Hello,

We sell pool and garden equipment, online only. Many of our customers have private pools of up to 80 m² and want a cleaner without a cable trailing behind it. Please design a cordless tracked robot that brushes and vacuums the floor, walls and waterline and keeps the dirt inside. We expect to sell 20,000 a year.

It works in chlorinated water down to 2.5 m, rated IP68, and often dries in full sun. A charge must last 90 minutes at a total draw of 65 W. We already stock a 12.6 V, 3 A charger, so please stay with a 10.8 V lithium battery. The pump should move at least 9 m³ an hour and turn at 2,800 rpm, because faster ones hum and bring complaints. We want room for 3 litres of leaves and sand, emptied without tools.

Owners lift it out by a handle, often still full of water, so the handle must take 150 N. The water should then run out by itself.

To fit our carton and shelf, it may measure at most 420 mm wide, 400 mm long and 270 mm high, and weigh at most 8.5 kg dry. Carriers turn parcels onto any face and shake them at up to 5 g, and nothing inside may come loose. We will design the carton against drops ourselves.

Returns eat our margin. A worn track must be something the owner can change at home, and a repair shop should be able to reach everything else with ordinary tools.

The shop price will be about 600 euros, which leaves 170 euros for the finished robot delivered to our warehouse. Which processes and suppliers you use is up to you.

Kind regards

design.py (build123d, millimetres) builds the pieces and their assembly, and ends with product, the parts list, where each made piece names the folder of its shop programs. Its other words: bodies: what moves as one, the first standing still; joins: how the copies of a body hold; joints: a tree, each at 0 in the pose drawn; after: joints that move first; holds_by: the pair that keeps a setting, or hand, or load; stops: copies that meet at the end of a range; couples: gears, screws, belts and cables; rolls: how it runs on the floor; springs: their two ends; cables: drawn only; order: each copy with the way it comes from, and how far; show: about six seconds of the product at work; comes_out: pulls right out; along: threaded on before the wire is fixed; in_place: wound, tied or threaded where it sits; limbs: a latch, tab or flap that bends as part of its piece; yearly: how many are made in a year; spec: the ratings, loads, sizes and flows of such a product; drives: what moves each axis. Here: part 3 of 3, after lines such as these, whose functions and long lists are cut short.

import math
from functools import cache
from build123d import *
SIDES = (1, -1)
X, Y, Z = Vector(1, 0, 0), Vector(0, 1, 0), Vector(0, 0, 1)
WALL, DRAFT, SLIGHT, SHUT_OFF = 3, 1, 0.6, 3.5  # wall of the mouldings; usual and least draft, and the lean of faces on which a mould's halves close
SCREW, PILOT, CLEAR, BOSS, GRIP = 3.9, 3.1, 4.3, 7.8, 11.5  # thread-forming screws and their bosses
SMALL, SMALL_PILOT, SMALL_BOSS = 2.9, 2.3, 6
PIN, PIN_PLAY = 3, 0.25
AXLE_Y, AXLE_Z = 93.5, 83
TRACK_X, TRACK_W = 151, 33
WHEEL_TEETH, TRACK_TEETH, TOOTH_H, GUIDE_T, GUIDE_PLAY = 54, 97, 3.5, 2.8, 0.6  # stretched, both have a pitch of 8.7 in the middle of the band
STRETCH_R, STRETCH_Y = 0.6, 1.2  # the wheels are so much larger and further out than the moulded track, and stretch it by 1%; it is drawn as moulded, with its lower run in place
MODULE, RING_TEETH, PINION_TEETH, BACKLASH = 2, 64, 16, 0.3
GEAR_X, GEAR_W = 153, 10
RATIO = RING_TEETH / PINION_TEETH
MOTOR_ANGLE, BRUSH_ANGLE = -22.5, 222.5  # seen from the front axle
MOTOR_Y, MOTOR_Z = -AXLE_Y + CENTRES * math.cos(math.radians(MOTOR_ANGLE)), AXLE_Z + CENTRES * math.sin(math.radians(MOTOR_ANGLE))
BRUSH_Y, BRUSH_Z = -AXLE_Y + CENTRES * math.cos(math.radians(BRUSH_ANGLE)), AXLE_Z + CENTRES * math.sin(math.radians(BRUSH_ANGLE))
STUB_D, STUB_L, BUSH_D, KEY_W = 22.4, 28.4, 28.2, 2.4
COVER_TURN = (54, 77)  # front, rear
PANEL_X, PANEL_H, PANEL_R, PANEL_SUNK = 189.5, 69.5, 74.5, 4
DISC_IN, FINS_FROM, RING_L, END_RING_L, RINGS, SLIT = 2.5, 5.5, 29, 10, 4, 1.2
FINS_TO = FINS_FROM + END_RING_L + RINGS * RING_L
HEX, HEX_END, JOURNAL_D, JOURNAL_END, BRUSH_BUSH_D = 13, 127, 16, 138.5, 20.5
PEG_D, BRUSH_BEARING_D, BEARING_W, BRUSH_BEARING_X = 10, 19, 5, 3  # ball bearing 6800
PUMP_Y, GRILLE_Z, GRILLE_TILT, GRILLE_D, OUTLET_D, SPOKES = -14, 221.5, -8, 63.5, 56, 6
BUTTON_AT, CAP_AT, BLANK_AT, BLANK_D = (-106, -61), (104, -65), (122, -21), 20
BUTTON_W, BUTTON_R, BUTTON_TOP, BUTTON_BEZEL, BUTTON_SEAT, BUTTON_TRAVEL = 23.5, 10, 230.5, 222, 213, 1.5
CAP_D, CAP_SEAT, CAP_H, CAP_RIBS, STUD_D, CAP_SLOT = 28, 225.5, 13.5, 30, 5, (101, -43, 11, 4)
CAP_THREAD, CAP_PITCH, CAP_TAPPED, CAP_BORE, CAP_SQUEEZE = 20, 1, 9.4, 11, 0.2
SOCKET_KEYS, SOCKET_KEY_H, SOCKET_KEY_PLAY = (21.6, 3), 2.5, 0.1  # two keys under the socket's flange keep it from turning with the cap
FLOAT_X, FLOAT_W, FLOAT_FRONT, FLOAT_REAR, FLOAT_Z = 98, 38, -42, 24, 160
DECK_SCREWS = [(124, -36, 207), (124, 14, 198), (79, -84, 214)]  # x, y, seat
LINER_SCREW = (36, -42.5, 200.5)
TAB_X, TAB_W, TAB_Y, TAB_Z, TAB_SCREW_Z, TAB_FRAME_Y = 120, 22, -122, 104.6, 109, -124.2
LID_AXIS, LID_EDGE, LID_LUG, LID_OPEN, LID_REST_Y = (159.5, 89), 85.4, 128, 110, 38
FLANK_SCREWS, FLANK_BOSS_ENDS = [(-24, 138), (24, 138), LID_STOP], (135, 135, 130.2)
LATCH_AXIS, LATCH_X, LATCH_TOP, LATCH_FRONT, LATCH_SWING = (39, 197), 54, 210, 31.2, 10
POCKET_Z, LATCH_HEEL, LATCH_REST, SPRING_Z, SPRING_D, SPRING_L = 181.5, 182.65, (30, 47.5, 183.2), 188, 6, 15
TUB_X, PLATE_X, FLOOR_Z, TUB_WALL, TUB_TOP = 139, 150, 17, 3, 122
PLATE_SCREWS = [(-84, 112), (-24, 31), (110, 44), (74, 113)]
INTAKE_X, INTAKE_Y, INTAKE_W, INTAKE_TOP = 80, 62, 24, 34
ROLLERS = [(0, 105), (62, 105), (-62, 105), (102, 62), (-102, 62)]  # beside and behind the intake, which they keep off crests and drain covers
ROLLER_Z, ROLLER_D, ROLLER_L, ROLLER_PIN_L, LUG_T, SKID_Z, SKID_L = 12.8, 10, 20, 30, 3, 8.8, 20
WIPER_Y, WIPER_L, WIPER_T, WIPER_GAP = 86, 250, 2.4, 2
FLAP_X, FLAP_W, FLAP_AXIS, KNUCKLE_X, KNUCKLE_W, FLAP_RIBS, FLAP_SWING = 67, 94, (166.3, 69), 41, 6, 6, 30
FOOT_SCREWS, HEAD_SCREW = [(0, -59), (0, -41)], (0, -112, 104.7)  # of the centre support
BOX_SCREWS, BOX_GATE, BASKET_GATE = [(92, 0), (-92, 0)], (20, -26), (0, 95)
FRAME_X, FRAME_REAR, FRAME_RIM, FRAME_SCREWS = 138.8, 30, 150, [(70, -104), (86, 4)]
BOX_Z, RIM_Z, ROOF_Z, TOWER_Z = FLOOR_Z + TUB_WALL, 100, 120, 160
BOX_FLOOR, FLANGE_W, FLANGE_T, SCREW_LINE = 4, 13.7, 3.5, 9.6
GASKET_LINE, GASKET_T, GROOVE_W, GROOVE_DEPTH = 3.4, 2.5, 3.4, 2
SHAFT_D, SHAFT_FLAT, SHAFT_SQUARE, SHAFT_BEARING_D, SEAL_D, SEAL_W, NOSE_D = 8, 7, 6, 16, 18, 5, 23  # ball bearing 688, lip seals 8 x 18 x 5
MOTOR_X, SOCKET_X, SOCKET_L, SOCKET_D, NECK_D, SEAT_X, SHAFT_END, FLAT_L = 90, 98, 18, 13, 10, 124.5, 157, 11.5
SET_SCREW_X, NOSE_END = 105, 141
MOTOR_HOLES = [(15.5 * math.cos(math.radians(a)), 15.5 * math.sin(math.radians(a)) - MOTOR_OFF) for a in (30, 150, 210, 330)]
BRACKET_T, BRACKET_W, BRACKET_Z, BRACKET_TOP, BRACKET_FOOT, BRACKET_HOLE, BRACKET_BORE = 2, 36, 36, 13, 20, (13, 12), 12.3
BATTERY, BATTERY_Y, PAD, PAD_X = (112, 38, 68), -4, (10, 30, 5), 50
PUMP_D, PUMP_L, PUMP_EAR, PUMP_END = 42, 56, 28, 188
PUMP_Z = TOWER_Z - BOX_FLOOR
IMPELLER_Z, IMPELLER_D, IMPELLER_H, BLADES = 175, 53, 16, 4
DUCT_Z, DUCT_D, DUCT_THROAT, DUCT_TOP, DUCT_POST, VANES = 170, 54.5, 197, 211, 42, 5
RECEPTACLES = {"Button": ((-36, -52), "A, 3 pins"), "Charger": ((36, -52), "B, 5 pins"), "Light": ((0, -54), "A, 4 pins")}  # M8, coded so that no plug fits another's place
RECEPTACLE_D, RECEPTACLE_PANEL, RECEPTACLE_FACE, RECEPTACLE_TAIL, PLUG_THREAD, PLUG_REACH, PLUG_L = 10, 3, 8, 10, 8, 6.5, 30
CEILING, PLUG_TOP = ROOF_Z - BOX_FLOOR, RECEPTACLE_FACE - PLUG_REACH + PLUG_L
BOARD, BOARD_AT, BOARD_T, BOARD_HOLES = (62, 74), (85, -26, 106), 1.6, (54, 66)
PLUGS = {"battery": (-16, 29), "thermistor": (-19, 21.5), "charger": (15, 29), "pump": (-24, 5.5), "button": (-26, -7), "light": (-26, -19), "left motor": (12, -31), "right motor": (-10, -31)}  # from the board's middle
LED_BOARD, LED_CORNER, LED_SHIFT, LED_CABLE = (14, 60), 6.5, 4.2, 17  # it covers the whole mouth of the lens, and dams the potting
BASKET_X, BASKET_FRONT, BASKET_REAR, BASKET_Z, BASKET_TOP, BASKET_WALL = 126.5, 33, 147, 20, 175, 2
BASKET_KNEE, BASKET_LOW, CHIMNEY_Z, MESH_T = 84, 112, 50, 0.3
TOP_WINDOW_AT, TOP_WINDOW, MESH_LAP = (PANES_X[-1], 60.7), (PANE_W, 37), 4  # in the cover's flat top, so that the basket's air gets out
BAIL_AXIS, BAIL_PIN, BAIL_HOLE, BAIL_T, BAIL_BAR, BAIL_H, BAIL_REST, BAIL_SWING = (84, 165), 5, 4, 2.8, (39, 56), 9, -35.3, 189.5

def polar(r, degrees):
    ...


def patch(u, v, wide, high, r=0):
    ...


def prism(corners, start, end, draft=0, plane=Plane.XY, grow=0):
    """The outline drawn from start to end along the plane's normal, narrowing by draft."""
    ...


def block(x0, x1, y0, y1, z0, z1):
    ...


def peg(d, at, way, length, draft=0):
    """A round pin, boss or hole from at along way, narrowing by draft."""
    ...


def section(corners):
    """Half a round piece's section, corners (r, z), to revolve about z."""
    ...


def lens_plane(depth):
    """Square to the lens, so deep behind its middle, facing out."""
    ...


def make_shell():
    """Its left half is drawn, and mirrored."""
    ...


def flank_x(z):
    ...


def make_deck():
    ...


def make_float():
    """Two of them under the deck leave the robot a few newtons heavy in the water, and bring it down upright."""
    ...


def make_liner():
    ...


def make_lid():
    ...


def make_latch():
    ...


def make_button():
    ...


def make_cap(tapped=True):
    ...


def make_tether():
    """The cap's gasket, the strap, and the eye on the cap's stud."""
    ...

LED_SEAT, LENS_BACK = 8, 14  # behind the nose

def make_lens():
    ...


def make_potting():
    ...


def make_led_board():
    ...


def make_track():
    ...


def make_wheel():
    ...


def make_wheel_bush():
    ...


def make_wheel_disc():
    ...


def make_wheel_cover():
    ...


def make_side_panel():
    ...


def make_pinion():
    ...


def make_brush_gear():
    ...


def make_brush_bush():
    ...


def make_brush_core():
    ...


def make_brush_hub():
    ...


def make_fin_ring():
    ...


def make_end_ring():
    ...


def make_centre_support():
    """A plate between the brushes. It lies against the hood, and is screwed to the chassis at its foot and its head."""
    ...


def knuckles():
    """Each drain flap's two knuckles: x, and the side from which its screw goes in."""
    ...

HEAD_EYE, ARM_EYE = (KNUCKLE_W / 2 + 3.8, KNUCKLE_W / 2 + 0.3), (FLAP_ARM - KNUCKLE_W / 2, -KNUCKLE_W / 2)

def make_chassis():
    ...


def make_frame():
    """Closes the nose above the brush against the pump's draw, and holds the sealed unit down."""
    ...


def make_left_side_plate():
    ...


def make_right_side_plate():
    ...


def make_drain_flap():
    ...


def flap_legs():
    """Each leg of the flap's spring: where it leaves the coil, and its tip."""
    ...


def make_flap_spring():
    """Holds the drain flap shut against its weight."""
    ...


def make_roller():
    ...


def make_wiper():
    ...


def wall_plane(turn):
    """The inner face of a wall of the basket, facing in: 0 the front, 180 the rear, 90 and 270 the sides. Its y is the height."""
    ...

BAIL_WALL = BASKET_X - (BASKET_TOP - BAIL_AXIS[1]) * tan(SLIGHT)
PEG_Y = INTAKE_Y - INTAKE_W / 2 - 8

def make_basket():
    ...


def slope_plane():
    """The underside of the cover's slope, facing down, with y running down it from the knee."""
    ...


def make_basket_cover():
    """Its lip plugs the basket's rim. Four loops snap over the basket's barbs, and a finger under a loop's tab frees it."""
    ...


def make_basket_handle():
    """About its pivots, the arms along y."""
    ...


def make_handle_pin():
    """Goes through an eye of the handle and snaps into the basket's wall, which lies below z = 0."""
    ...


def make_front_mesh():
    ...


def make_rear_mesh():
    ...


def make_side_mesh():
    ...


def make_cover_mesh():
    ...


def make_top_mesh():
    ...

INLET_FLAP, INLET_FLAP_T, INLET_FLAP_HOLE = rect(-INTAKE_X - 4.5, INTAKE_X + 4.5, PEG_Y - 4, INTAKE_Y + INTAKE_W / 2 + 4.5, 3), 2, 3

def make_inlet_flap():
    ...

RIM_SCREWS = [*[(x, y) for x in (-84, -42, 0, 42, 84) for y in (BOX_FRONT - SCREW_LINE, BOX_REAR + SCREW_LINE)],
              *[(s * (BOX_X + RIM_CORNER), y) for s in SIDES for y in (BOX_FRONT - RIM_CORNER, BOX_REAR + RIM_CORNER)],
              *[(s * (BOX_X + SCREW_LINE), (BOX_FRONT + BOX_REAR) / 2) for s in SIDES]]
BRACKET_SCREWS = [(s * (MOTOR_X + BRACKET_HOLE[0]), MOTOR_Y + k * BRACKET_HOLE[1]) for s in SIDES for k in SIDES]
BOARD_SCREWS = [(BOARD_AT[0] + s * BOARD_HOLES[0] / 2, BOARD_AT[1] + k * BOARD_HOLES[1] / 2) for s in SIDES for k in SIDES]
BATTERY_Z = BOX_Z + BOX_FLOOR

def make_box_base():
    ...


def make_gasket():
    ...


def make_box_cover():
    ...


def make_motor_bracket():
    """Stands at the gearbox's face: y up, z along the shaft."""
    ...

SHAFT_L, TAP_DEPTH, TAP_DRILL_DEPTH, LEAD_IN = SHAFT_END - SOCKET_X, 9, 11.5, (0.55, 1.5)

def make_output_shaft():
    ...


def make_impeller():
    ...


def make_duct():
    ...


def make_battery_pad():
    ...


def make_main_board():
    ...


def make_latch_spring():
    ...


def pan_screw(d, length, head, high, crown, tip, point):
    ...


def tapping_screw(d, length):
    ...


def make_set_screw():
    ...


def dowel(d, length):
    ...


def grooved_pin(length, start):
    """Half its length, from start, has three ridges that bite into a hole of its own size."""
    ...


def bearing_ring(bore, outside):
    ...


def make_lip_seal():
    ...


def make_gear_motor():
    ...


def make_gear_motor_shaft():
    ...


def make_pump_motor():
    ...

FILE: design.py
def make_pump_shaft():
    end = PUMP_END - PUMP_Z
    with BuildPart() as shaft:
        add(peg(SHAFT_D, (0, 0, 6.1 - PUMP_L), Z, end + PUMP_L - 6.1))
        chamfer(shaft.edges().group_by(Axis.Z)[-1], 0.5)
        add([block(SHAFT_FLAT - SHAFT_D / 2, 5, -5, 5, IMPELLER_Z - PUMP_Z - 0.5, end), peg(4, (0, 0, end), -Z, TAP_DEPTH)], mode=Mode.SUBTRACT)
    return shaft.part


def make_battery():
    """Twelve 18650 cells in two rows, wrapped, with the protection board along one edge."""
    with BuildPart() as battery:
        with BuildSketch():
            RectangleRounded(*BATTERY[:2], 9)
        extrude(amount=BATTERY[2])
    return battery.part


def make_receptacle():
    r, floor = RECEPTACLE_D / 2, RECEPTACLE_FACE - PLUG_REACH - 0.5
    with BuildPart() as receptacle:
        revolve(section([(0, -RECEPTACLE_TAIL), (3, -RECEPTACLE_TAIL), (3, -7), (r, -7), (r, -2), (r + 1.5, -2), (r + 1.5, 0), (r, 0), (r, RECEPTACLE_FACE - 0.4), (r - 0.4, RECEPTACLE_FACE),
                         (PLUG_THREAD / 2, RECEPTACLE_FACE), (PLUG_THREAD / 2, floor), (0, floor)]), Axis.Z)
    return receptacle.part


def make_cable_plug():
    r, top = PLUG_THREAD / 2, PLUG_L - PLUG_REACH
    with BuildPart() as cable_plug:
        revolve(section([(0, -PLUG_REACH), (r - 0.4, -PLUG_REACH), (r, 0.4 - PLUG_REACH), (r, 0), (r + 1, 0), (r + 1, 4.5), (r + 0.5, 5), (r + 0.5, top - 8), (3, top), (0, top)]), Axis.Z)
    return cable_plug.part


def nut(d, flats, high):
    with BuildPart() as plain:
        with BuildSketch():
            RegularPolygon(flats / 2, 6, major_radius=False)
            Circle(d / 2, mode=Mode.SUBTRACT)
        extrude(amount=high)
    return plain.part


SWITCH_L, CHARGING_SOCKET_L = 24, 30  # behind the panel, with the boot that is moulded over terminals and lead


def make_switch():
    with BuildPart() as switch:
        revolve(section([(0, -SWITCH_L), (3.2, -SWITCH_L), (5.3, 6 - SWITCH_L), (5.3, -12), (6, -12), (6, 0), (7, 0), (7, 0.8), (6.3, 1.5), (4.6, 1.5), (4.6, -2.6), (0, -2.6)]), Axis.Z)
    return switch.part


def make_switch_plunger():
    with BuildPart() as plunger:
        add(peg(9, (0, 0, -1), Z, 8.5))
        chamfer(plunger.edges().group_by(Axis.Z)[-1], 0.4)
    return plunger.part


def make_charging_socket():
    with BuildPart() as socket:
        revolve(section([(0, -CHARGING_SOCKET_L), (3.2, -CHARGING_SOCKET_L), (7, 7 - CHARGING_SOCKET_L), (7, -12), (8, -12), (8, 0), (13.5, 0), (13.5, 1), (CAP_THREAD / 2, 1), (CAP_THREAD / 2, 9.6), (7, 9.6), (7, 2), (0, 2)]), Axis.Z)
        add([peg(2, (s * 3, 0, 2), Z, 7) for s in SIDES])
        add(prism(patch(0, 0, *SOCKET_KEYS, 0.5), -SOCKET_KEY_H, 0))
    return socket.part


def outward(s, x, y, z, turn=0):
    """A place on side s whose z points outward, and whose x is turned up from the stern."""
    return Plane((s * x, y, z), x_dir=(0, *polar(1, turn)), z_dir=X * s).location


def driven(at, way):
    """A screw's place: its head bears at this point, its shank runs along way."""
    return Plane(at, z_dir=-Vector(way)).location


def on_roof(name, high):
    """On the axis of a receptacle, so high over its seat."""
    return *RECEPTACLES[name][0], CEILING + high


WHEELS = [(s, y) for s in SIDES for y in (-AXLE_Y, AXLE_Y)]  # left front, left rear, right front, right rear
PITCH_ANGLE = 360 / PINION_TEETH
PINION_TURN, BRUSH_TURN = (1 - RATIO) * MOTOR_ANGLE + PITCH_ANGLE, (1 - RATIO) * BRUSH_ANGLE + 7 * PITCH_ANGLE  # at rest, two fins of each brush straddle its lowest point
CAP_Z, FLAP_SPRING_X = CAP_SEAT + 2 - CAP_SQUEEZE, KNUCKLE_X - KNUCKLE_W / 2 + 0.4

if __name__ == "__main__":
    screw, long_screw, small_screw, pin_screw = tapping_screw(SCREW, 13), tapping_screw(SCREW, 16), tapping_screw(SMALL, 9.5), tapping_screw(SMALL, 19)
    m4, m3 = pan_screw(4, 10, 8, 3.1, 4.9, 3.1, 0.5), pan_screw(3, 5, 5.6, 2.4, 3.5, 2.4, 0.35)
    track, wheel, cover, bush, disc, panel = make_track(), make_wheel(), make_wheel_cover(), make_wheel_bush(), make_wheel_disc(), make_side_panel()
    core, hub, fins, end_fins, gear, gear_bush = make_brush_core(), make_brush_hub(), make_fin_ring(), make_end_ring(), make_brush_gear(), make_brush_bush()
    motor, motor_shaft, bracket, shaft, pinion, seal = make_gear_motor(), make_gear_motor_shaft(), make_motor_bracket(), make_output_shaft(), make_pinion(), make_lip_seal()
    flap, roller, side_mesh, top_mesh, pad, set_screw = make_drain_flap(), make_roller(), make_side_mesh(), make_top_mesh(), make_battery_pad(), make_set_screw()
    flap_spring, float_block, handle_pin, receptacle, cable_plug = make_flap_spring(), make_float(), make_handle_pin(), make_receptacle(), make_cable_plug()
    on_drive = lambda s, x: outward(s, x, MOTOR_Y, MOTOR_Z, PINION_TURN)
    on_motor = lambda s: outward(s, MOTOR_X, MOTOR_Y, MOTOR_Z, 90 - 90 * s)
    on_brush = lambda s, x: outward(s, x, BRUSH_Y, BRUSH_Z, BRUSH_TURN)
    assembly = Compound(children=[
        Location() * make_chassis(),  # Chassis-1
        Location() * make_left_side_plate(),  # Left side plate-1
        Location() * make_right_side_plate(),  # Right side plate-1
        *[driven((s * PLATE_X, *spot), X * -s) * screw for s in SIDES for spot in PLATE_SCREWS],  # Plate screw
        Location() * make_frame(),  # Housing frame-1
        *[driven((s * x, y, TUB_TOP + TUB_WALL), -Z) * screw for s in SIDES for x, y in FRAME_SCREWS],  # Frame screw
        Location() * make_shell(),  # Shell-1
        *[driven((s * TAB_X, TAB_Y - 2.3, TAB_SCREW_Z), Y) * screw for s in SIDES],  # Tab screw
        *[driven((s * (flank_x(z) - 0.3), y, z), X * -s) * screw for s in SIDES for y, z in FLANK_SCREWS],  # Flank screw
        Location() * make_deck(),  # Deck-1
        *[driven((s * x, y, z - WALL), Z) * screw for s in SIDES for x, y, z in DECK_SCREWS],  # Deck screw
        *[Pos(s * FLOAT_X, 0) * float_block for s in SIDES],  # Float
        Location() * make_liner(),  # Handle liner-1
        *[driven((s * LINER_SCREW[0], LINER_SCREW[1], LINER_SCREW[2] - WALL), Z) * screw for s in SIDES],  # Liner screw
        Location() * make_lens(),  # Lens-1
        lens_plane(LED_SEAT + BOARD_T).location * Pos(0, LED_SHIFT) * make_led_board(),  # LED board-1
        Location() * make_potting(),  # Potting-1
        Pos(*BUTTON_AT, BUTTON_SEAT) * make_switch(),  # Switch-1
        Pos(*BUTTON_AT, BUTTON_SEAT) * make_switch_plunger(),  # Switch plunger-1
        Pos(*BUTTON_AT, BUTTON_SEAT - WALL - 3) * nut(12, 14, 3),  # Switch nut-1
        Pos(*BUTTON_AT) * make_button(),  # Button-1
        Pos(*CAP_AT, CAP_SEAT) * make_charging_socket(),  # Charging socket-1
        Pos(*CAP_AT, CAP_SEAT - 8) * nut(16, 20, 5),  # Socket nut-1
        Pos(*CAP_AT, CAP_Z) * make_cap(),  # Cap-1
        Pos(*CAP_AT, CAP_SEAT + 1) * Rot(0, 0, -70) * make_tether(),  # Tether-1
        Location() * make_lid(),  # Lid-1
        *[outward(s, LID_LUG + 1.5, *LID_AXIS) * grooved_pin(20, 10) for s in SIDES],  # Lid pin
        Location() * make_latch(),  # Latch-1
        *[outward(s, 48.5, *LATCH_AXIS) * grooved_pin(12, 0) for s in SIDES],  # Latch pin
        Plane((0, LATCH_FRONT + 3, SPRING_Z), z_dir=Y).location * make_latch_spring(),  # Latch spring-1
        *[outward(s, TRACK_X, 0, AXLE_Z - STRETCH_R) * track for s in SIDES],  # Track
        *[outward(s, TRACK_X, y, AXLE_Z, (y > 0) * 180 / WHEEL_TEETH) * wheel for s, y in WHEELS],  # Wheel
        *[outward(s, TRACK_X, y, AXLE_Z, COVER_TURN[y > 0]) * cover for s, y in WHEELS],  # Wheel cover
        *[outward(s, PLATE_X, y, AXLE_Z, 90) * bush for s, y in WHEELS],  # Wheel bush
        *[outward(s, PLATE_X + STUB_L, y, AXLE_Z) * disc for s, y in WHEELS],  # Wheel disc
        *[driven((s * (PLATE_X + STUB_L + WALL), y, AXLE_Z), X * -s) * screw for s, y in WHEELS],  # Wheel screw
        *[outward(s, PANEL_X, 0, AXLE_Z, 90 - 90 * s) * panel for s in SIDES],  # Side panel
        Location() * make_centre_support(),  # Centre support-1
        *[driven((*spot, FLOOR_Z - 3), Z) * long_screw for spot in FOOT_SCREWS],  # Support screw
        driven(HEAD_SCREW, -Z) * screw,  # Support head screw-1
        *[on_brush(s, BRUSH_BEARING_X) * bearing_ring(PEG_D, 12.9) for s in SIDES],  # Brush bearing inner ring
        *[on_brush(s, BRUSH_BEARING_X) * bearing_ring(12.9, BRUSH_BEARING_D) for s in SIDES],  # Brush bearing outer ring
        *[on_brush(s, 0) * core for s in SIDES],  # Brush core
        *[on_brush(s, FINS_FROM) * end_fins for s in SIDES],  # Narrow fin ring
        *[on_brush(s, FINS_FROM + END_RING_L + k * RING_L) * fins for s in SIDES for k in range(RINGS)],  # Fin ring
        *[on_brush(s, FINS_TO) * hub for s in SIDES],  # Brush hub
        *[on_brush(s, PLATE_X) * gear_bush for s in SIDES],  # Brush bush
        *[on_brush(s, GEAR_X) * gear for s in SIDES],  # Brush gear
        *[on_brush(s, HEX_END + WALL) * screw for s in SIDES],  # Brush screw
        *[Pos(x, y, ROLLER_Z) * Rot(0, 90, 0) * roller for x, y in ROLLERS],  # Support roller
        *[Pos(x - ROLLER_PIN_L / 2, y, ROLLER_Z) * Rot(0, 90, 0) * dowel(PIN, ROLLER_PIN_L) for x, y in ROLLERS],  # Roller pin
        Pos(0, WIPER_Y) * make_wiper(),  # Wiper lip-1
        *[Pos(s * FLAP_X, 0) * flap for s in SIDES],  # Drain flap
        *[Pos(s * FLAP_X + FLAP_SPRING_X, *FLAP_AXIS) * flap_spring for s in SIDES],  # Flap spring
        *[driven((x + way * HEAD_EYE[0], *FLAP_AXIS), X * -way) * pin_screw for x, way in knuckles()],  # Flap screw
        Location() * make_basket(),  # Basket-1
        Location() * make_basket_cover(),  # Basket cover-1
        Pos(0, *BAIL_AXIS) * Rot(BAIL_REST, 0, 0) * make_basket_handle(),  # Basket handle-1
        *[outward(s, BAIL_WALL, *BAIL_AXIS) * handle_pin for s in SIDES],  # Handle pin
        wall_plane(0).location * make_front_mesh(),  # Front mesh-1
        wall_plane(180).location * make_rear_mesh(),  # Rear mesh-1
        wall_plane(90).offset(MESH_T).location * Rot(0, 180, 0) * side_mesh,  # Side mesh-1
        wall_plane(270).location * side_mesh,  # Side mesh-2
        slope_plane().location * make_cover_mesh(),  # Cover mesh-1
        *[Pos(s * TOP_WINDOW_AT[0], TOP_WINDOW_AT[1], BASKET_TOP - MESH_T) * top_mesh for s in SIDES],  # Top mesh
        Location() * make_inlet_flap(),  # Inlet flap-1
        Location() * make_box_base(),  # Box base-1
        *[driven((*spot, FLOOR_Z), Z) * screw for spot in BOX_SCREWS],  # Unit screw
        Pos(0, 0, RIM_Z - GROOVE_DEPTH) * make_gasket(),  # Box gasket-1
        Location() * make_box_cover(),  # Box cover-1
        *[driven((*spot, RIM_Z + FLANGE_T), -Z) * screw for spot in RIM_SCREWS],  # Box screw
        *[on_motor(s) * motor for s in SIDES],  # Gear motor
        *[on_drive(s, MOTOR_X) * motor_shaft for s in SIDES],  # Gear motor shaft
        *[on_motor(s) * bracket for s in SIDES],  # Motor bracket
        *[on_motor(s) * Pos(*spot, BRACKET_T) * m3 for s in SIDES for spot in MOTOR_HOLES],  # Motor screw, thread lock
        *[driven((*spot, BRACKET_Z + BRACKET_T), -Z) * screw for spot in BRACKET_SCREWS],  # Bracket screw
        *[on_drive(s, SOCKET_X) * shaft for s in SIDES],  # Output shaft
        *[driven((s * SET_SCREW_X, MOTOR_Y, MOTOR_Z + SOCKET_D / 2), -Z) * set_screw for s in SIDES],  # Set screw, thread lock
        *[on_drive(s, SEAT_X) * bearing_ring(SHAFT_D, 10.6) for s in SIDES],  # Shaft bearing inner ring
        *[on_drive(s, SEAT_X) * bearing_ring(10.6, SHAFT_BEARING_D) for s in SIDES],  # Shaft bearing outer ring
        *[on_drive(s, SEAT_X + BEARING_W + k * SEAL_W) * seal for s in SIDES for k in (0, 1)],  # Drive seal
        *[on_drive(s, GEAR_X) * pinion for s in SIDES],  # Pinion
        *[on_drive(s, SHAFT_END + WALL) * m4 for s in SIDES],  # Pinion screw, thread lock
        Pos(0, BATTERY_Y, BATTERY_Z) * make_battery(),  # Battery-1
        *[Pos(s * PAD_X, BATTERY_Y, BATTERY_Z + BATTERY[2]) * pad for s in SIDES],  # Battery pad
        Pos(0, PUMP_Y, PUMP_Z) * make_pump_motor(),  # Pump motor-1
        Pos(0, PUMP_Y, PUMP_Z) * make_pump_shaft(),  # Pump motor shaft-1
        *[driven((s * PUMP_EAR, PUMP_Y, PUMP_Z - PUMP_L), Z) * screw for s in SIDES],  # Pump screw
        *[Pos(0, PUMP_Y, TOWER_Z + k * SEAL_W) * seal for k in (0, 1)],  # Pump seal
        Pos(0, PUMP_Y, IMPELLER_Z) * make_impeller(),  # Impeller-1
        Pos(0, PUMP_Y, IMPELLER_Z + IMPELLER_H) * m4,  # Impeller screw, thread lock-1
        Pos(0, PUMP_Y, DUCT_Z) * make_duct(),  # Outlet duct-1
        *[driven((s * DUCT_POST, PUMP_Y, DUCT_Z + WALL), -Z) * screw for s in SIDES],  # Duct screw
        Pos(*BOARD_AT) * Rot(180, 0, 0) * make_main_board(),  # Main board-1
        *[driven((*spot, BOARD_AT[2] - BOARD_T), Z) * small_screw for spot in BOARD_SCREWS],  # Board screw
        Pos(*on_roof("Button", 0)) * receptacle,  # Button receptacle-1
        Pos(*on_roof("Charger", 0)) * receptacle,  # Charger receptacle-1
        Pos(*on_roof("Light", 0)) * receptacle,  # Light receptacle-1
        *[Pos(*on_roof(name, RECEPTACLE_PANEL)) * nut(RECEPTACLE_D, 12, 2.5) for name in RECEPTACLES],  # Receptacle nut
        Pos(*on_roof("Button", RECEPTACLE_FACE)) * cable_plug,  # Button plug-1
        Pos(*on_roof("Charger", RECEPTACLE_FACE)) * cable_plug,  # Charger plug-1
        Pos(*on_roof("Light", RECEPTACLE_FACE)) * cable_plug,  # Light plug-1
    ])


def made(folder, material, finish, **more):
    return {"folder": folder, "material": material, "finish": finish, **more}


def stainless(name):
    return {"bought": name, "material": "stainless steel 316", "finish": "stainless steel"}


def thread(male, d, pitch, start, end):
    return {"male": male, "d": d, "pitch": pitch, "from": list(start), "to": list(end)}


def copies(name, first, last=None):
    """Copies 1 to first, or first to last."""
    return [f"{name}-{k}" for k in (range(first, last + 1) if last else range(1, first + 1))]


def put(names, way=Z, travel=25, **more):
    return {"put": [names] if isinstance(names, str) else names, "from": list(way), "travel": travel, **more}


def group(name, *steps):
    return {"group": name, "steps": list(steps)}


def cable(d, *spots):
    """Through spots (x, y, z) or (x, y, z, heading)."""
    return {"d": d, "finish": "black rubber", "through": [["frame", list(spot[:3]), *[list(way) for way in spot[3:]]] for spot in spots]}


def service_loop(s):
    """Slack under the deck, so that the hood can be lifted off and laid beside the robot."""
    return [(s * x, y, z) for x, y, z in ((108, -72, 173), (112, -92, 165), (90, -104, 160), (70, -88, 158), (88, -68, 157), (114, -56, 144), (104, -34, 143), (76, -34, 148), (61, -48, 163), (45, -53, 165))]


def plug(name, high=8):
    """Where a cable enters its plug under the main board."""
    return BOARD_AT[0] + PLUGS[name][0], BOARD_AT[1] + PLUGS[name][1], BOARD_AT[2] - BOARD_T - high, Z


def hinge(name, at, on="frame", axis=X, **more):
    return {"name": name, "type": "hinge", "on": on, "moves": name, "at": list(at), "axis": list(axis), **more}


BLUE, BLACK, GREY, WHITE = "#173c82 plastic", "#18191b plastic", "#c9cacb plastic", "white plastic"
GEAR_MOTOR = "gear motor 37 mm, 12 V, 100 rpm, 0.35 N m, encoder, stainless output shaft"
PUMP_MOTOR = "brushless DC pump motor 42 mm with built-in commutation and Hall sensors, 12 V, 45 W, 2800 rpm, 0.15 N m, two ball bearings"
SWITCH = "sealed push switch 12 mm, momentary, long plunger, back overmoulded on a water-blocked lead, IP68 on both sides, 2 A"
SOCKET = "sealed charging socket M16 with anti-rotation keys, 2 pins, 5 A, back overmoulded on a water-blocked lead, IP68 on both sides"
# The seals run in pairs, with the room between them packed with grease
LIP_SEAL = {"bought": "rotary shaft seal 8 x 18 x 5, type A, FKM", "material": "rubber FKM", "finish": "black rubber", "grams": 2}
HANDS = [(1, "left", 1), (2, "right", -1)]

def drive_steps(n, s):
    """The shaft is pressed in while a tube in the empty seal bore backs the inner ring; the seals follow over a sleeve that covers its square."""
    way = X * s
    return [put([f"Shaft bearing inner ring-{n}", f"Shaft bearing outer ring-{n}"], way), put(f"Output shaft-{n}", -way, 45), put(f"Drive seal-{2 * n - 1}", way, 35), put(f"Drive seal-{2 * n}", way, 35)]


def motor_steps(n, s):
    return [group(f"motor {n}", {"put": [f"Gear motor-{n}", f"Gear motor shaft-{n}"]}, put(f"Motor bracket-{n}", X * s), put(copies("Motor screw, thread lock", 4 * n - 3, 4 * n), X * s)),
            {"put": [f"@motor {n}"], "path": [[-s * 14, 0, 0], [0, 0, 90]]}, put(copies("Bracket screw", 2 * n - 1, 2 * n), Z, 70), put(f"Set screw, thread lock-{n}", Z, 40)]


def brush_steps(n, hand, s):
    way = X * s
    return [group(f"{hand} brush", {"put": [f"Brush core-{n}"]}, put([f"Brush bearing inner ring-{n}", f"Brush bearing outer ring-{n}"], -way), put(f"Narrow fin ring-{n}", way, 130),
                  *[put(ring, way, 130) for ring in copies("Fin ring", RINGS * n - 3, RINGS * n)], put(f"Brush hub-{n}", way)),
            put(f"@{hand} brush", way, 150), put(f"{hand.title()} side plate-1", way, 30), put(copies("Plate screw", 4 * n - 3, 4 * n), way),
            put(f"Brush bush-{n}", way), put(f"Brush gear-{n}", way, 30), put(f"Brush screw-{n}", way, 50), put(f"Pinion-{n}", way), put(f"Pinion screw, thread lock-{n}", way)]


def wheel_steps(n, s):
    pair = lambda name: copies(name, 2 * n - 1, 2 * n)
    return [*[put(pair(name), X * s, 40) for name in ("Wheel bush", "Wheel", "Wheel disc", "Wheel screw")],
            {"put": [f"Track-{n}"], "in_place": "wound"},  # a closed loop, stretched over the wheels
            put(pair("Wheel cover"), X * s), put(f"Side panel-{n}", X * s, 50)]


product = {
    "name": "Cordless tracked pool cleaning robot",
    "yearly": 20000,
    "pieces": {
        "Chassis": made("chassis", "ABS", BLACK),
        "Left side plate": made("left_side_plate", "ABS", GREY),
        "Right side plate": made("right_side_plate", "ABS", GREY),
        "Housing frame": made("frame", "ABS", BLACK),
        "Shell": made("shell", "ASA", BLUE),
        "Deck": made("deck", "ASA", BLUE),
        "Float": made("float", "foam", "white foam"),  # closed cells
        "Handle liner": made("liner", "ASA", BLUE),
        "Lid": made("lid", "ASA", BLUE),
        "Latch": made("latch", "ASA", GREY),
        "Latch spring": made("latch_spring", "stainless steel 304", "stainless steel"),
        "Button": made("button", "ASA", GREY),
        "Cap": made("cap", "PC", "clear", threads=[thread(False, CAP_THREAD, CAP_PITCH, (0, 0, 0), (0, 0, CAP_TAPPED))]),
        "Tether": made("tether", "silicone", "white rubber"),
        "Lens": made("lens", "PC", "#8b8d90 plastic"),
        "LED board": made("led_board", "FR4", "white"),
        "Track": made("track", "rubber EPDM", "#d0d1d1 rubber"),
        "Wheel": made("wheel", "PBT-GF30", BLACK),
        "Wheel cover": made("wheel_cover", "ASA", "#26272a plastic"),
        "Wheel bush": made("wheel_bush", "acetal (POM)", WHITE),
        "Wheel disc": made("wheel_disc", "acetal (POM)", BLACK),
        "Side panel": made("side_panel", "ASA", "#26272a plastic"),
        "Centre support": made("centre_support", "PBT-GF30", BLACK),
        "Brush core": made("brush_core", "PBT-GF30", GREY),
        "Brush hub": made("brush_hub", "ABS", GREY),
        "Fin ring": made("fin_ring", "TPE", "#0e0e0f rubber"),
        "Narrow fin ring": made("end_ring", "TPE", "#0e0e0f rubber"),
        "Brush bush": made("brush_bush", "HDPE", WHITE),
        "Brush gear": made("brush_gear", "acetal (POM)", WHITE),
        "Pinion": made("pinion", "acetal (POM)", WHITE),
        "Support roller": made("roller", "acetal (POM)", WHITE),
        "Wiper lip": made("wiper", "TPE", "black rubber"),
        "Drain flap": made("drain_flap", "ABS", BLACK),
        "Flap spring": made("flap_spring", "stainless spring steel 301", "stainless steel", flexible=True),
        "Basket": made("basket", "PP", WHITE),
        "Basket cover": made("basket_cover", "PP", WHITE),
        "Basket handle": made("basket_handle", "acetal (POM)", WHITE),
        "Handle pin": made("handle_pin", "acetal (POM)", WHITE),
        **{f"{side} mesh": made(f"{side.lower()}_mesh", "fabric", "#e6e8e8 fabric") for side in ("Front", "Rear", "Side", "Cover", "Top")},  # woven polyester, 180 microns
        "Inlet flap": made("inlet_flap", "silicone", "white rubber"),
        "Box base": made("box_base", "PC-ABS", "dark grey plastic"),
        "Box cover": made("box_cover", "PC-ABS", "dark grey plastic"),
        "Box gasket": made("gasket", "silicone", "red rubber"),
        "Motor bracket": made("motor_bracket", "galvanised steel DX51D", "zinc steel"),
        "Output shaft": made("output_shaft", "stainless steel 316", "stainless steel",
                             threads=[thread(False, 4, 0.7, (0, 0, SHAFT_L), (0, 0, SHAFT_L - TAP_DEPTH)), thread(False, 4, 0.7, (SOCKET_D / 2, 0, SET_SCREW_X - SOCKET_X), (2.5, 0, SET_SCREW_X - SOCKET_X))]),
        "Impeller": made("impeller", "PBT-GF30", BLACK),
        "Outlet duct": made("duct", "ABS", BLACK),
        "Battery pad": made("battery_pad", "foam", "black foam"),
        "Main board": made("main_board", "FR4", "green"),
        "Gear motor": {"bought": GEAR_MOTOR, "material": "steel", "finish": "zinc steel", "grams": 170, "threads": [thread(False, 3, 0.5, (*spot, 0), (*spot, -3.5)) for spot in MOTOR_HOLES]},
        "Gear motor shaft": {"bought": GEAR_MOTOR, "material": "stainless steel 303", "finish": "stainless steel", "grams": 7},  # so that damp in the box can't rust it into the output shaft
        "Pump motor": {"bought": PUMP_MOTOR, "material": "steel", "finish": "blackened steel", "grams": 400},
        "Pump motor shaft": {"bought": PUMP_MOTOR, "material": "stainless steel 316", "finish": "stainless steel", "grams": 30,
                             "threads": [thread(False, 4, 0.7, (0, 0, PUMP_END - PUMP_Z), (0, 0, PUMP_END - PUMP_Z - TAP_DEPTH))]},
        "Battery": {"bought": "lithium-ion battery pack 10.8 V 12 Ah, 3S4P 18650, with protection board, charge cut-off outside 0 to 45 C, and thermistor", "material": "lithium-ion cells", "finish": "#2f7fd0 plastic", "grams": 650},
        "Switch": {"bought": SWITCH, "material": "PA6", "finish": BLACK, "grams": 5, "threads": [thread(True, 12, 0.75, (0, 0, 0), (0, 0, -12))]},
        "Switch plunger": {"bought": SWITCH, "material": "PA6", "finish": BLACK, "grams": 1},
        "Switch nut": {"bought": "panel nut M12 x 0.75, nylon", "material": "PA6", "finish": BLACK, "grams": 0.3, "threads": [thread(False, 12, 0.75, (0, 0, 0), (0, 0, 3))]},
        "Charging socket": {"bought": SOCKET, "material": "PA6", "finish": WHITE, "grams": 10, "threads": [thread(True, 16, 1.5, (0, 0, -SOCKET_KEY_H), (0, 0, -12)), thread(True, CAP_THREAD, CAP_PITCH, (0, 0, 1), (0, 0, 9.6))]},
        "Socket nut": {"bought": "panel nut M16 x 1.5, nylon", "material": "PA6", "finish": BLACK, "grams": 1, "threads": [thread(False, 16, 1.5, (0, 0, 0), (0, 0, 5))]},
        **{f"{name} receptacle": {**stainless(f"circular connector M8 {coding}, panel, rear mount, potted, with its sealing ring, 30 V, 3 A, IP68"), "grams": 6,
                                  "threads": [thread(True, RECEPTACLE_D, 0.75, (0, 0, 0), (0, 0, RECEPTACLE_FACE)), thread(False, PLUG_THREAD, 1, (0, 0, 1), (0, 0, RECEPTACLE_FACE))]}
           for name, (spot, coding) in RECEPTACLES.items()},
        **{f"{name} plug": {"bought": f"circular cable plug M8 {coding}, straight, moulded on its lead, 30 V, 3 A, IP68", "material": "PA6", "finish": BLACK, "grams": 5,
                            "threads": [thread(True, PLUG_THREAD, 1, (0, 0, 0), (0, 0, -PLUG_REACH))]} for name, (spot, coding) in RECEPTACLES.items()},
        "Receptacle nut": {**stainless("panel nut M10 x 0.75, stainless"), "grams": 1, "threads": [thread(False, RECEPTACLE_D, 0.75, (0, 0, 0), (0, 0, 2.5))]},
        "Potting": {"bought": "polyurethane potting resin", "material": "polyurethane resin", "finish": "black", "grams": 4},
        "Drive seal": LIP_SEAL,
        "Pump seal": LIP_SEAL,
        **{f"Shaft bearing {ring} ring": {"bought": "BEARING 688"} for ring in ("inner", "outer")},
        **{f"Brush bearing {ring} ring": stainless("BEARING 6800") for ring in ("inner", "outer")},  # 2RS, with waterproof grease
        **{f"{use} screw": stainless("TAPPING 3.9x13") for use in ("Plate", "Frame", "Tab", "Flank", "Deck", "Liner", "Wheel", "Brush", "Support head", "Unit", "Box", "Bracket", "Pump", "Duct")},
        "Support screw": stainless("TAPPING 3.9x16"),
        "Flap screw": stainless("TAPPING 2.9x19"),
        "Board screw": stainless("TAPPING 2.9x9.5"),
        "Motor screw, thread lock": stainless("ISO7045 M3x5"),
        "Pinion screw, thread lock": stainless("ISO7045 M4x10"),
        "Impeller screw, thread lock": stainless("ISO7045 M4x10"),
        "Set screw, thread lock": stainless("ISO4026 M4x4"),
        "Lid pin": {**stainless("grooved pin 3 x 20, half-length grooves, stainless"), "grams": 1.1},
        "Latch pin": {**stainless("grooved pin 3 x 12, half-length grooves, stainless"), "grams": 0.7},
        "Roller pin": stainless("ISO2338 3x30"),
    },
    "bodies": {
        "frame": [],
        **{name: members for n, hand, s in HANDS for name, members in (
            (f"{hand} drive wheel", [f"Wheel-{2 * n - 1}", f"Wheel cover-{2 * n - 1}"]),
            (f"{hand} idler", [f"Wheel-{2 * n}", f"Wheel cover-{2 * n}"]),
            (f"{hand} pinion", [f"{piece}-{n}" for piece in ("Output shaft", "Gear motor shaft", "Set screw, thread lock", "Shaft bearing inner ring", "Pinion", "Pinion screw, thread lock")]),
            (f"{hand} brush", [*[f"{piece}-{n}" for piece in ("Brush core", "Brush hub", "Narrow fin ring", "Brush bearing outer ring", "Brush gear", "Brush screw")], *copies("Fin ring", RINGS * n - 3, RINGS * n)]),
            (f"{hand} drain flap", [f"Drain flap-{n}", *copies("Flap screw", 2 * n - 1, 2 * n)]))},
        "impeller": ["Pump motor shaft-1", "Impeller-1", "Impeller screw, thread lock-1"],
        **{f"roller {k + 1}": [f"Support roller-{k + 1}"] for k in range(len(ROLLERS))},
        "lid": ["Lid-1"],
        "latch": ["Latch-1", *copies("Latch pin", 2)],
        "button": ["Switch plunger-1", "Button-1"],
        "basket": ["Basket-1", "Basket cover-1", "Front mesh-1", "Rear mesh-1", *copies("Side mesh", 2), "Cover mesh-1", *copies("Top mesh", 2), "Inlet flap-1", *copies("Handle pin", 2)],
        "basket handle": ["Basket handle-1"],
    },
    # Bearings, brush hubs and brush bushes are also shut in by their neighbours, so that nothing hangs on their grip. The bearings' inner rings are only push fits
    "joins": [
        *[[f"Wheel cover-{k}", f"Wheel-{k}", "snap"] for k in range(1, 5)],
        *[[pin, "Chassis-1", "snap"] for pin in copies("Roller pin", 5)],
        *[join for n, hand, s in HANDS for join in (
            [f"Side panel-{n}", f"{hand.title()} side plate-1", "snap"], [f"Brush bush-{n}", f"{hand.title()} side plate-1", "press"], [f"Brush hub-{n}", f"Brush core-{n}", "press"],
            [f"Brush bearing outer ring-{n}", f"Brush core-{n}", "press"], [f"Brush bearing inner ring-{n}", "Centre support-1", "press"],
            [f"Shaft bearing outer ring-{n}", "Box base-1", "press"], [f"Shaft bearing inner ring-{n}", f"Output shaft-{n}", "press"],
            [f"Lid pin-{n}", "Shell-1", "press"], [f"Latch pin-{n}", "Latch-1", "press"], [f"Pump seal-{n}", "Box cover-1", "press"], [f"Battery pad-{n}", "Battery-1", "glue"],
            [f"Float-{n}", "Deck-1", "glue"], [f"Handle pin-{n}", "Basket-1", "snap"])],
        *[[seal, "Box base-1", "press"] for seal in copies("Drive seal", 4)],
        *[[mesh, "Basket-1", "weld"] for mesh in ("Front mesh-1", "Rear mesh-1", *copies("Side mesh", 2))],  # the PP is melted into the weave, which stays unmelted
        *[[mesh, "Basket cover-1", "weld"] for mesh in ("Cover mesh-1", *copies("Top mesh", 2))], ["Basket cover-1", "Basket-1", "snap"], ["Inlet flap-1", "Basket-1", "snap"],
        ["Wiper lip-1", "Chassis-1", "press"], ["Button-1", "Switch plunger-1", "glue"],
        ["Lens-1", "Shell-1", "glue"], ["Potting-1", "Lens-1", "glue"], ["LED board-1", "Potting-1", "glue"],
        ["LED board-1", "Lens-1", "glue"],  # on its seat, so that no resin runs into the lens
    ],
    "joints": [
        *[joint for n, hand, s in HANDS for joint in (
            hinge(f"{hand} drive wheel", (s * (TRACK_X + 15), -AXLE_Y, AXLE_Z)), hinge(f"{hand} idler", (s * (TRACK_X + 15), AXLE_Y, AXLE_Z)),
            hinge(f"{hand} pinion", (s * SEAT_X, MOTOR_Y, MOTOR_Z)), hinge(f"{hand} brush", (s * FINS_TO / 2, BRUSH_Y, BRUSH_Z)),
            hinge(f"{hand} drain flap", (s * FLAP_X, *FLAP_AXIS), range=[0, FLAP_SWING], holds_by="load"))],
        hinge("impeller", (0, PUMP_Y, PUMP_Z), axis=Z),
        *[hinge(f"roller {k + 1}", (x, y, ROLLER_Z)) for k, (x, y) in enumerate(ROLLERS)],
        hinge("lid", (0, *LID_AXIS), axis=-X, range=[0, LID_OPEN], after={"latch": LATCH_SWING}, holds_by="hand"),
        hinge("latch", (0, *LATCH_AXIS), on="lid", range=[0, LATCH_SWING]),
        {"name": "button", "type": "slide", "on": "frame", "moves": "button", "at": [*BUTTON_AT, BUTTON_SEAT], "axis": [0, 0, -1], "range": [0, BUTTON_TRAVEL]},
        {"name": "basket", "type": "slide", "on": "frame", "moves": "basket", "at": [0, INTAKE_Y, BASKET_Z], "axis": [0, 0, 1], "range": [0, 230], "comes_out": True, "holds_by": "hand", "after": {"latch": LATCH_SWING, "lid": LID_OPEN}},
        hinge("basket handle", (0, *BAIL_AXIS), on="basket", range=[0, BAIL_SWING], after={"latch": LATCH_SWING, "lid": LID_OPEN}, holds_by="hand"),
    ],
    "limbs": [{"name": "inlet flap", "of": "Inlet flap-1", "box": [[-INTAKE_X - 5, PEG_Y + 5, CHIMNEY_Z - 1], [INTAKE_X + 5, INTAKE_Y + INTAKE_W, CHIMNEY_Z + INLET_FLAP_T + 0.5]],
               "at": [0, PEG_Y + 5, CHIMNEY_Z + INLET_FLAP_T / 2], "axis": [1, 0, 0], "range": [0, 50]}],
    "stops": [{"joint": "lid", "at": 0, "between": ["Lid-1", "Shell-1"]}, {"joint": "lid", "at": LID_OPEN, "between": ["Lid-1", "Left side plate-1"]},
              *[{"joint": "latch", "at": at, "between": ["Latch-1", "Lid-1"]} for at in (0, LATCH_SWING)], {"joint": "basket", "at": 0, "between": ["Basket-1", "Chassis-1"]},
              *[{"joint": f"{hand} drain flap", "at": at, "between": [f"Drain flap-{n}", "Chassis-1"]} for n, hand, s in HANDS for at in (0, FLAP_SWING)]],
    "couples": [couple for n, hand, s in HANDS for couple in (
        {"follows": f"{hand} pinion", "drive": f"{hand} drive wheel", "ratio": RATIO, "between": [f"Pinion-{n}", f"Wheel-{2 * n - 1}"]},
        {"follows": f"{hand} brush", "drive": f"{hand} drive wheel", "ratio": RATIO, "between": [f"Brush gear-{n}", f"Wheel-{2 * n - 1}"]},
        {"follows": f"{hand} idler", "drive": f"{hand} drive wheel", "between": [f"Wheel-{2 * n}", f"Wheel-{2 * n - 1}"], "belt": f"Track-{n}"})],
    "drives": [*[{"joint": f"{hand} drive wheel", "by": [f"Gear motor-{n}", f"Gear motor shaft-{n}"], "rated": 1.3, "peak": 4.3, "speed": 140} for n, hand, s in HANDS],
               {"joint": "impeller", "by": ["Pump motor-1", "Pump motor shaft-1"], "rated": 0.15, "peak": 0.3, "speed": 16800}],
    "springs": [{"copy": "Latch spring-1", "from": ["latch", [0, LATCH_FRONT + 3, SPRING_Z]], "to": ["lid", [0, LATCH_FRONT + 3 + SPRING_L, SPRING_Z]]},
                *[{"copy": f"Flap spring-{n}", **{end: [body, list(tip + Vector(s * FLAP_X + FLAP_SPRING_X, *FLAP_AXIS))]
                                                  for end, body, (root, tip) in zip(("from", "to"), ("frame", f"{hand} drain flap"), flap_legs())}} for n, hand, s in HANDS]],
    # The battery gives 10.8 V (12.6 V when full), 6 A in use and 10 A at most, behind its protection board and the main board's fuse.
    # A MOSFET switches the motor rail: the button turns it on, the controller holds it, and a second press or the watchdog cuts it with all drives. Off, the board draws only leakage.
    # The motor rail or the charger feeds the lamps, and a step-down converter for 3.3 V, 50 mA.
    # The charging socket (12.6 V, 3 A, on two pins) reaches the battery through a fuse and a pair of MOSFETs, which the controller closes only while the thermistor reads 0 to 45 C.
    # Each gear motor (2 A and 1.2 N m stalled) hangs on an H-bridge that limits it to 2.1 A, and its encoder on two inputs, by one cable of six wires.
    # The pump motor (4.2 A in use) hangs on a MOSFET and a shunt. The battery's thermistor has a lead of its own. The gyroscope is on the main board.
    # The leads of battery and gear motors have loops, and are plugged in with the box's cover held 80 mm open.
    # Button, charging socket and LED board each have a lead with a plug for a receptacle on the shut box; their loops let the hood lie beside the robot.
    "cables": [
        cable(5, (BATTERY[0] / 2, 4, 74, X), (80, 10, 75), (103, 10, 70), (111, 8, 54), (97, 4, 42), (77, 0, 45), (69, 0, 63), plug("battery", 13)),
        cable(2, (BATTERY[0] / 2, -13, 80, X), (82, -14, 72), (104, -14, 64), (106, -14, 46), (84, -14, 40), (66, -10, 54), (65, -6, 78), plug("thermistor")),
        cable(4, (0, PUMP_Y - 17, PUMP_Z - PUMP_L - 5, -Z), (14, -31, 81), (42, -28, 80), plug("pump", 11)),
        cable(3.5, (26, MOTOR_Y, MOTOR_Z + 7, Z), (40, -50, 82), (62, -38, 79), (78, -23, 62), (94, -21, 47), (111, -21, 56), (111, -27, 77), (103, -46, 82), plug("left motor")),
        cable(3.5, (-26, MOTOR_Y, MOTOR_Z + 7, Z), (-39, -42, 84), (-60, -38, 86), (-72, -49, 86), (-60, -60, 85), (-14, -61, 82), (20, -61, 82), (62, -60, 84), plug("right motor")),
        cable(4, (*BUTTON_AT, BUTTON_SEAT - SWITCH_L, -Z), *service_loop(-1), (*on_roof("Button", PLUG_TOP), -Z)),
        cable(4, (*CAP_AT, CAP_SEAT - CHARGING_SOCKET_L, -Z), *service_loop(1), (*on_roof("Charger", PLUG_TOP), -Z)),
        cable(4, (*lens_plane(LED_SEAT + BOARD_T).from_local_coords((0, -LED_CABLE, 0)), -lens_plane(0).z_dir), (0, -128, 135), (0, -120, 148), (6, -108, 168), (34, -104, 182), (52, -88, 186), (34, -70, 187), (0, -72, 187), (-34, -70, 186),
              (-52, -88, 184), (-34, -104, 176), (-8, -92, 170), (0, -68, 166), (*on_roof("Light", PLUG_TOP), -Z)),
        cable(3, (*on_roof("Button", -RECEPTACLE_TAIL), -Z), (-22, -46, 91), (10, -41, 87), (44, -36, 86), plug("button")),
        cable(4, (*on_roof("Charger", -RECEPTACLE_TAIL), -Z), (46, -44, 90), (66, -28, 84), (90, -8, 81), plug("charger", 11)),
        cable(3, (*on_roof("Light", -RECEPTACLE_TAIL), -Z), (14, -54, 91), (44, -50, 87), plug("light")),
    ],
    "rolls": {"along": [0, -1, 0], "wheels": []},  # it runs on its tracks, and no wheel touches the floor
    "order": [
        {"put": ["Chassis-1"]},
        *[step for k in range(1, 6) for step in (group(f"roller {k}", {"put": [f"Support roller-{k}"]}, put(f"Roller pin-{k}", X, 30)), put(f"@roller {k}", -Z))],
        put("Wiper lip-1", -Z), put(copies("Drain flap", 2), Y), put(copies("Flap spring", 2), Y),
        *[put(f"Flap screw-{k + 1}", X * way, 21) for k, (x, way) in enumerate(knuckles())],
        group("sealed unit", {"put": ["Box base-1"]}, *[step for n, hand, s in HANDS for step in drive_steps(n, s)], *[step for n, hand, s in HANDS for step in motor_steps(n, s)],
              put("Battery-1", Z, 90), put(copies("Battery pad", 2)), put("Box gasket-1"),
              group("box top", {"put": ["Box cover-1"]}, put("Pump seal-1"), put("Pump seal-2"), put(["Pump motor-1", "Pump motor shaft-1"], -Z, 100), put(copies("Pump screw", 2), -Z),
                    put("Main board-1", -Z), put(copies("Board screw", 4), -Z), put([f"{name} receptacle-1" for name in RECEPTACLES], -Z), put(copies("Receptacle nut", 3))),
              put("@box top"), put(copies("Box screw", len(RIM_SCREWS))), put("Impeller-1"), put("Impeller screw, thread lock-1"), put("Outlet duct-1", Z, 40), put(copies("Duct screw", 2))),
        put("@sealed unit", Z, 120), put(copies("Unit screw", 2), -Z), put("Centre support-1", -Z, 100), put(copies("Support screw", 2), -Z), put("Support head screw-1"),
        put("Housing frame-1", Z, 100), put(copies("Frame screw", 4)),
        *[step for n, hand, s in HANDS for step in brush_steps(n, hand, s)],
        group("basket", {"put": ["Basket-1"]}, put("Inlet flap-1", Z, 130), {"put": ["Front mesh-1"], "path": [[0, 8, 5], [0, 0, 150]]}, {"put": ["Rear mesh-1"], "path": [[0, -8, 0], [0, 0, 150]]},
              *[{"put": [f"Side mesh-{n}"], "path": [[-s * 4, 0, 0], [0, 0, 150]]} for n, hand, s in HANDS],
              group("basket top", {"put": ["Basket cover-1"]}, put(["Cover mesh-1", *copies("Top mesh", 2)], -Z)), put("@basket top"), put("Basket handle-1", Z, 50), *[put(f"Handle pin-{n}", X * s) for n, hand, s in HANDS]),
        put("@basket", Z, 200),
        group("hood", {"put": ["Shell-1"]},
              group("light", {"put": ["Lens-1"]}, put("LED board-1", Y), {"put": ["Potting-1"], "in_place": "poured"}), put("@light", Y),
              group("lid", {"put": ["Lid-1"]}, put("Latch spring-1"), put("Latch-1", -Y, 30), *[put(f"Latch pin-{n}", X * s, 90) for n, hand, s in HANDS]),
              put("@lid", Y, 60), *[put(f"Lid pin-{n}", X * s) for n, hand, s in HANDS],
              group("deck", {"put": ["Deck-1"]}, put("Handle liner-1", -Z, 40), put(copies("Liner screw", 2), -Z), put(["Switch-1", "Switch plunger-1"], Z, 40), put("Switch nut-1", -Z), put("Button-1"),
                    put("Charging socket-1"), put("Socket nut-1", -Z),
                    {"put": ["Tether-1"], "in_place": "threaded"},  # stretched over the socket, and later over the cap's stud
                    put("Cap-1"), put(copies("Float", 2), -Z, 70)),
              put("@deck", Z, 60), put(copies("Deck screw", 6), -Z)),
        put([f"{name} plug-1" for name in RECEPTACLES], Z, 40),  # with the hood lying beside the robot on its leads
        put("@hood", Z, 130), put(copies("Tab screw", 2), -Y, 40), *[put(copies("Flank screw", 3 * n - 2, 3 * n), X * s) for n, hand, s in HANDS],
        *[step for n, hand, s in HANDS for step in wheel_steps(n, s)],
    ],
    "show": [
        {"move": {"button": BUTTON_TRAVEL}, "seconds": 0.3}, {"move": {"button": 0, "inlet flap": 50}, "light": True, "seconds": 0.3},
        {"move": {"roll": 360, "left drive wheel": 250, "right drive wheel": 250, "impeller": 2880}, "seconds": 2, "steady": True},
        {"move": {"left drive wheel": 340, "right drive wheel": 160, "impeller": 4320}, "seconds": 1, "steady": True},
        {"move": {"inlet flap": 0, "left drain flap": FLAP_SWING, "right drain flap": FLAP_SWING, "latch": LATCH_SWING}, "seconds": 0.4},
        {"move": {"left drain flap": 0, "right drain flap": 0, "lid": LID_OPEN}, "seconds": 0.8}, {"move": {"basket handle": 125}, "seconds": 0.4}, {"move": {"basket": 130}, "seconds": 0.8},
    ],
    "spec": {"size": [372, 360, 240], "grams": 7300, "volts": 10.8, "watts": 65, "run_hours": 1.5, "ip": 68, "depth_m": 2.5, "use": "wet, outdoor", "rpm": 2800,
             "loads": [{"on": "Deck-1", "newtons": 150, "way": [0, 0, 1], "at": [0, -84, 234]}]},  # lifted by its handle, full of water
}
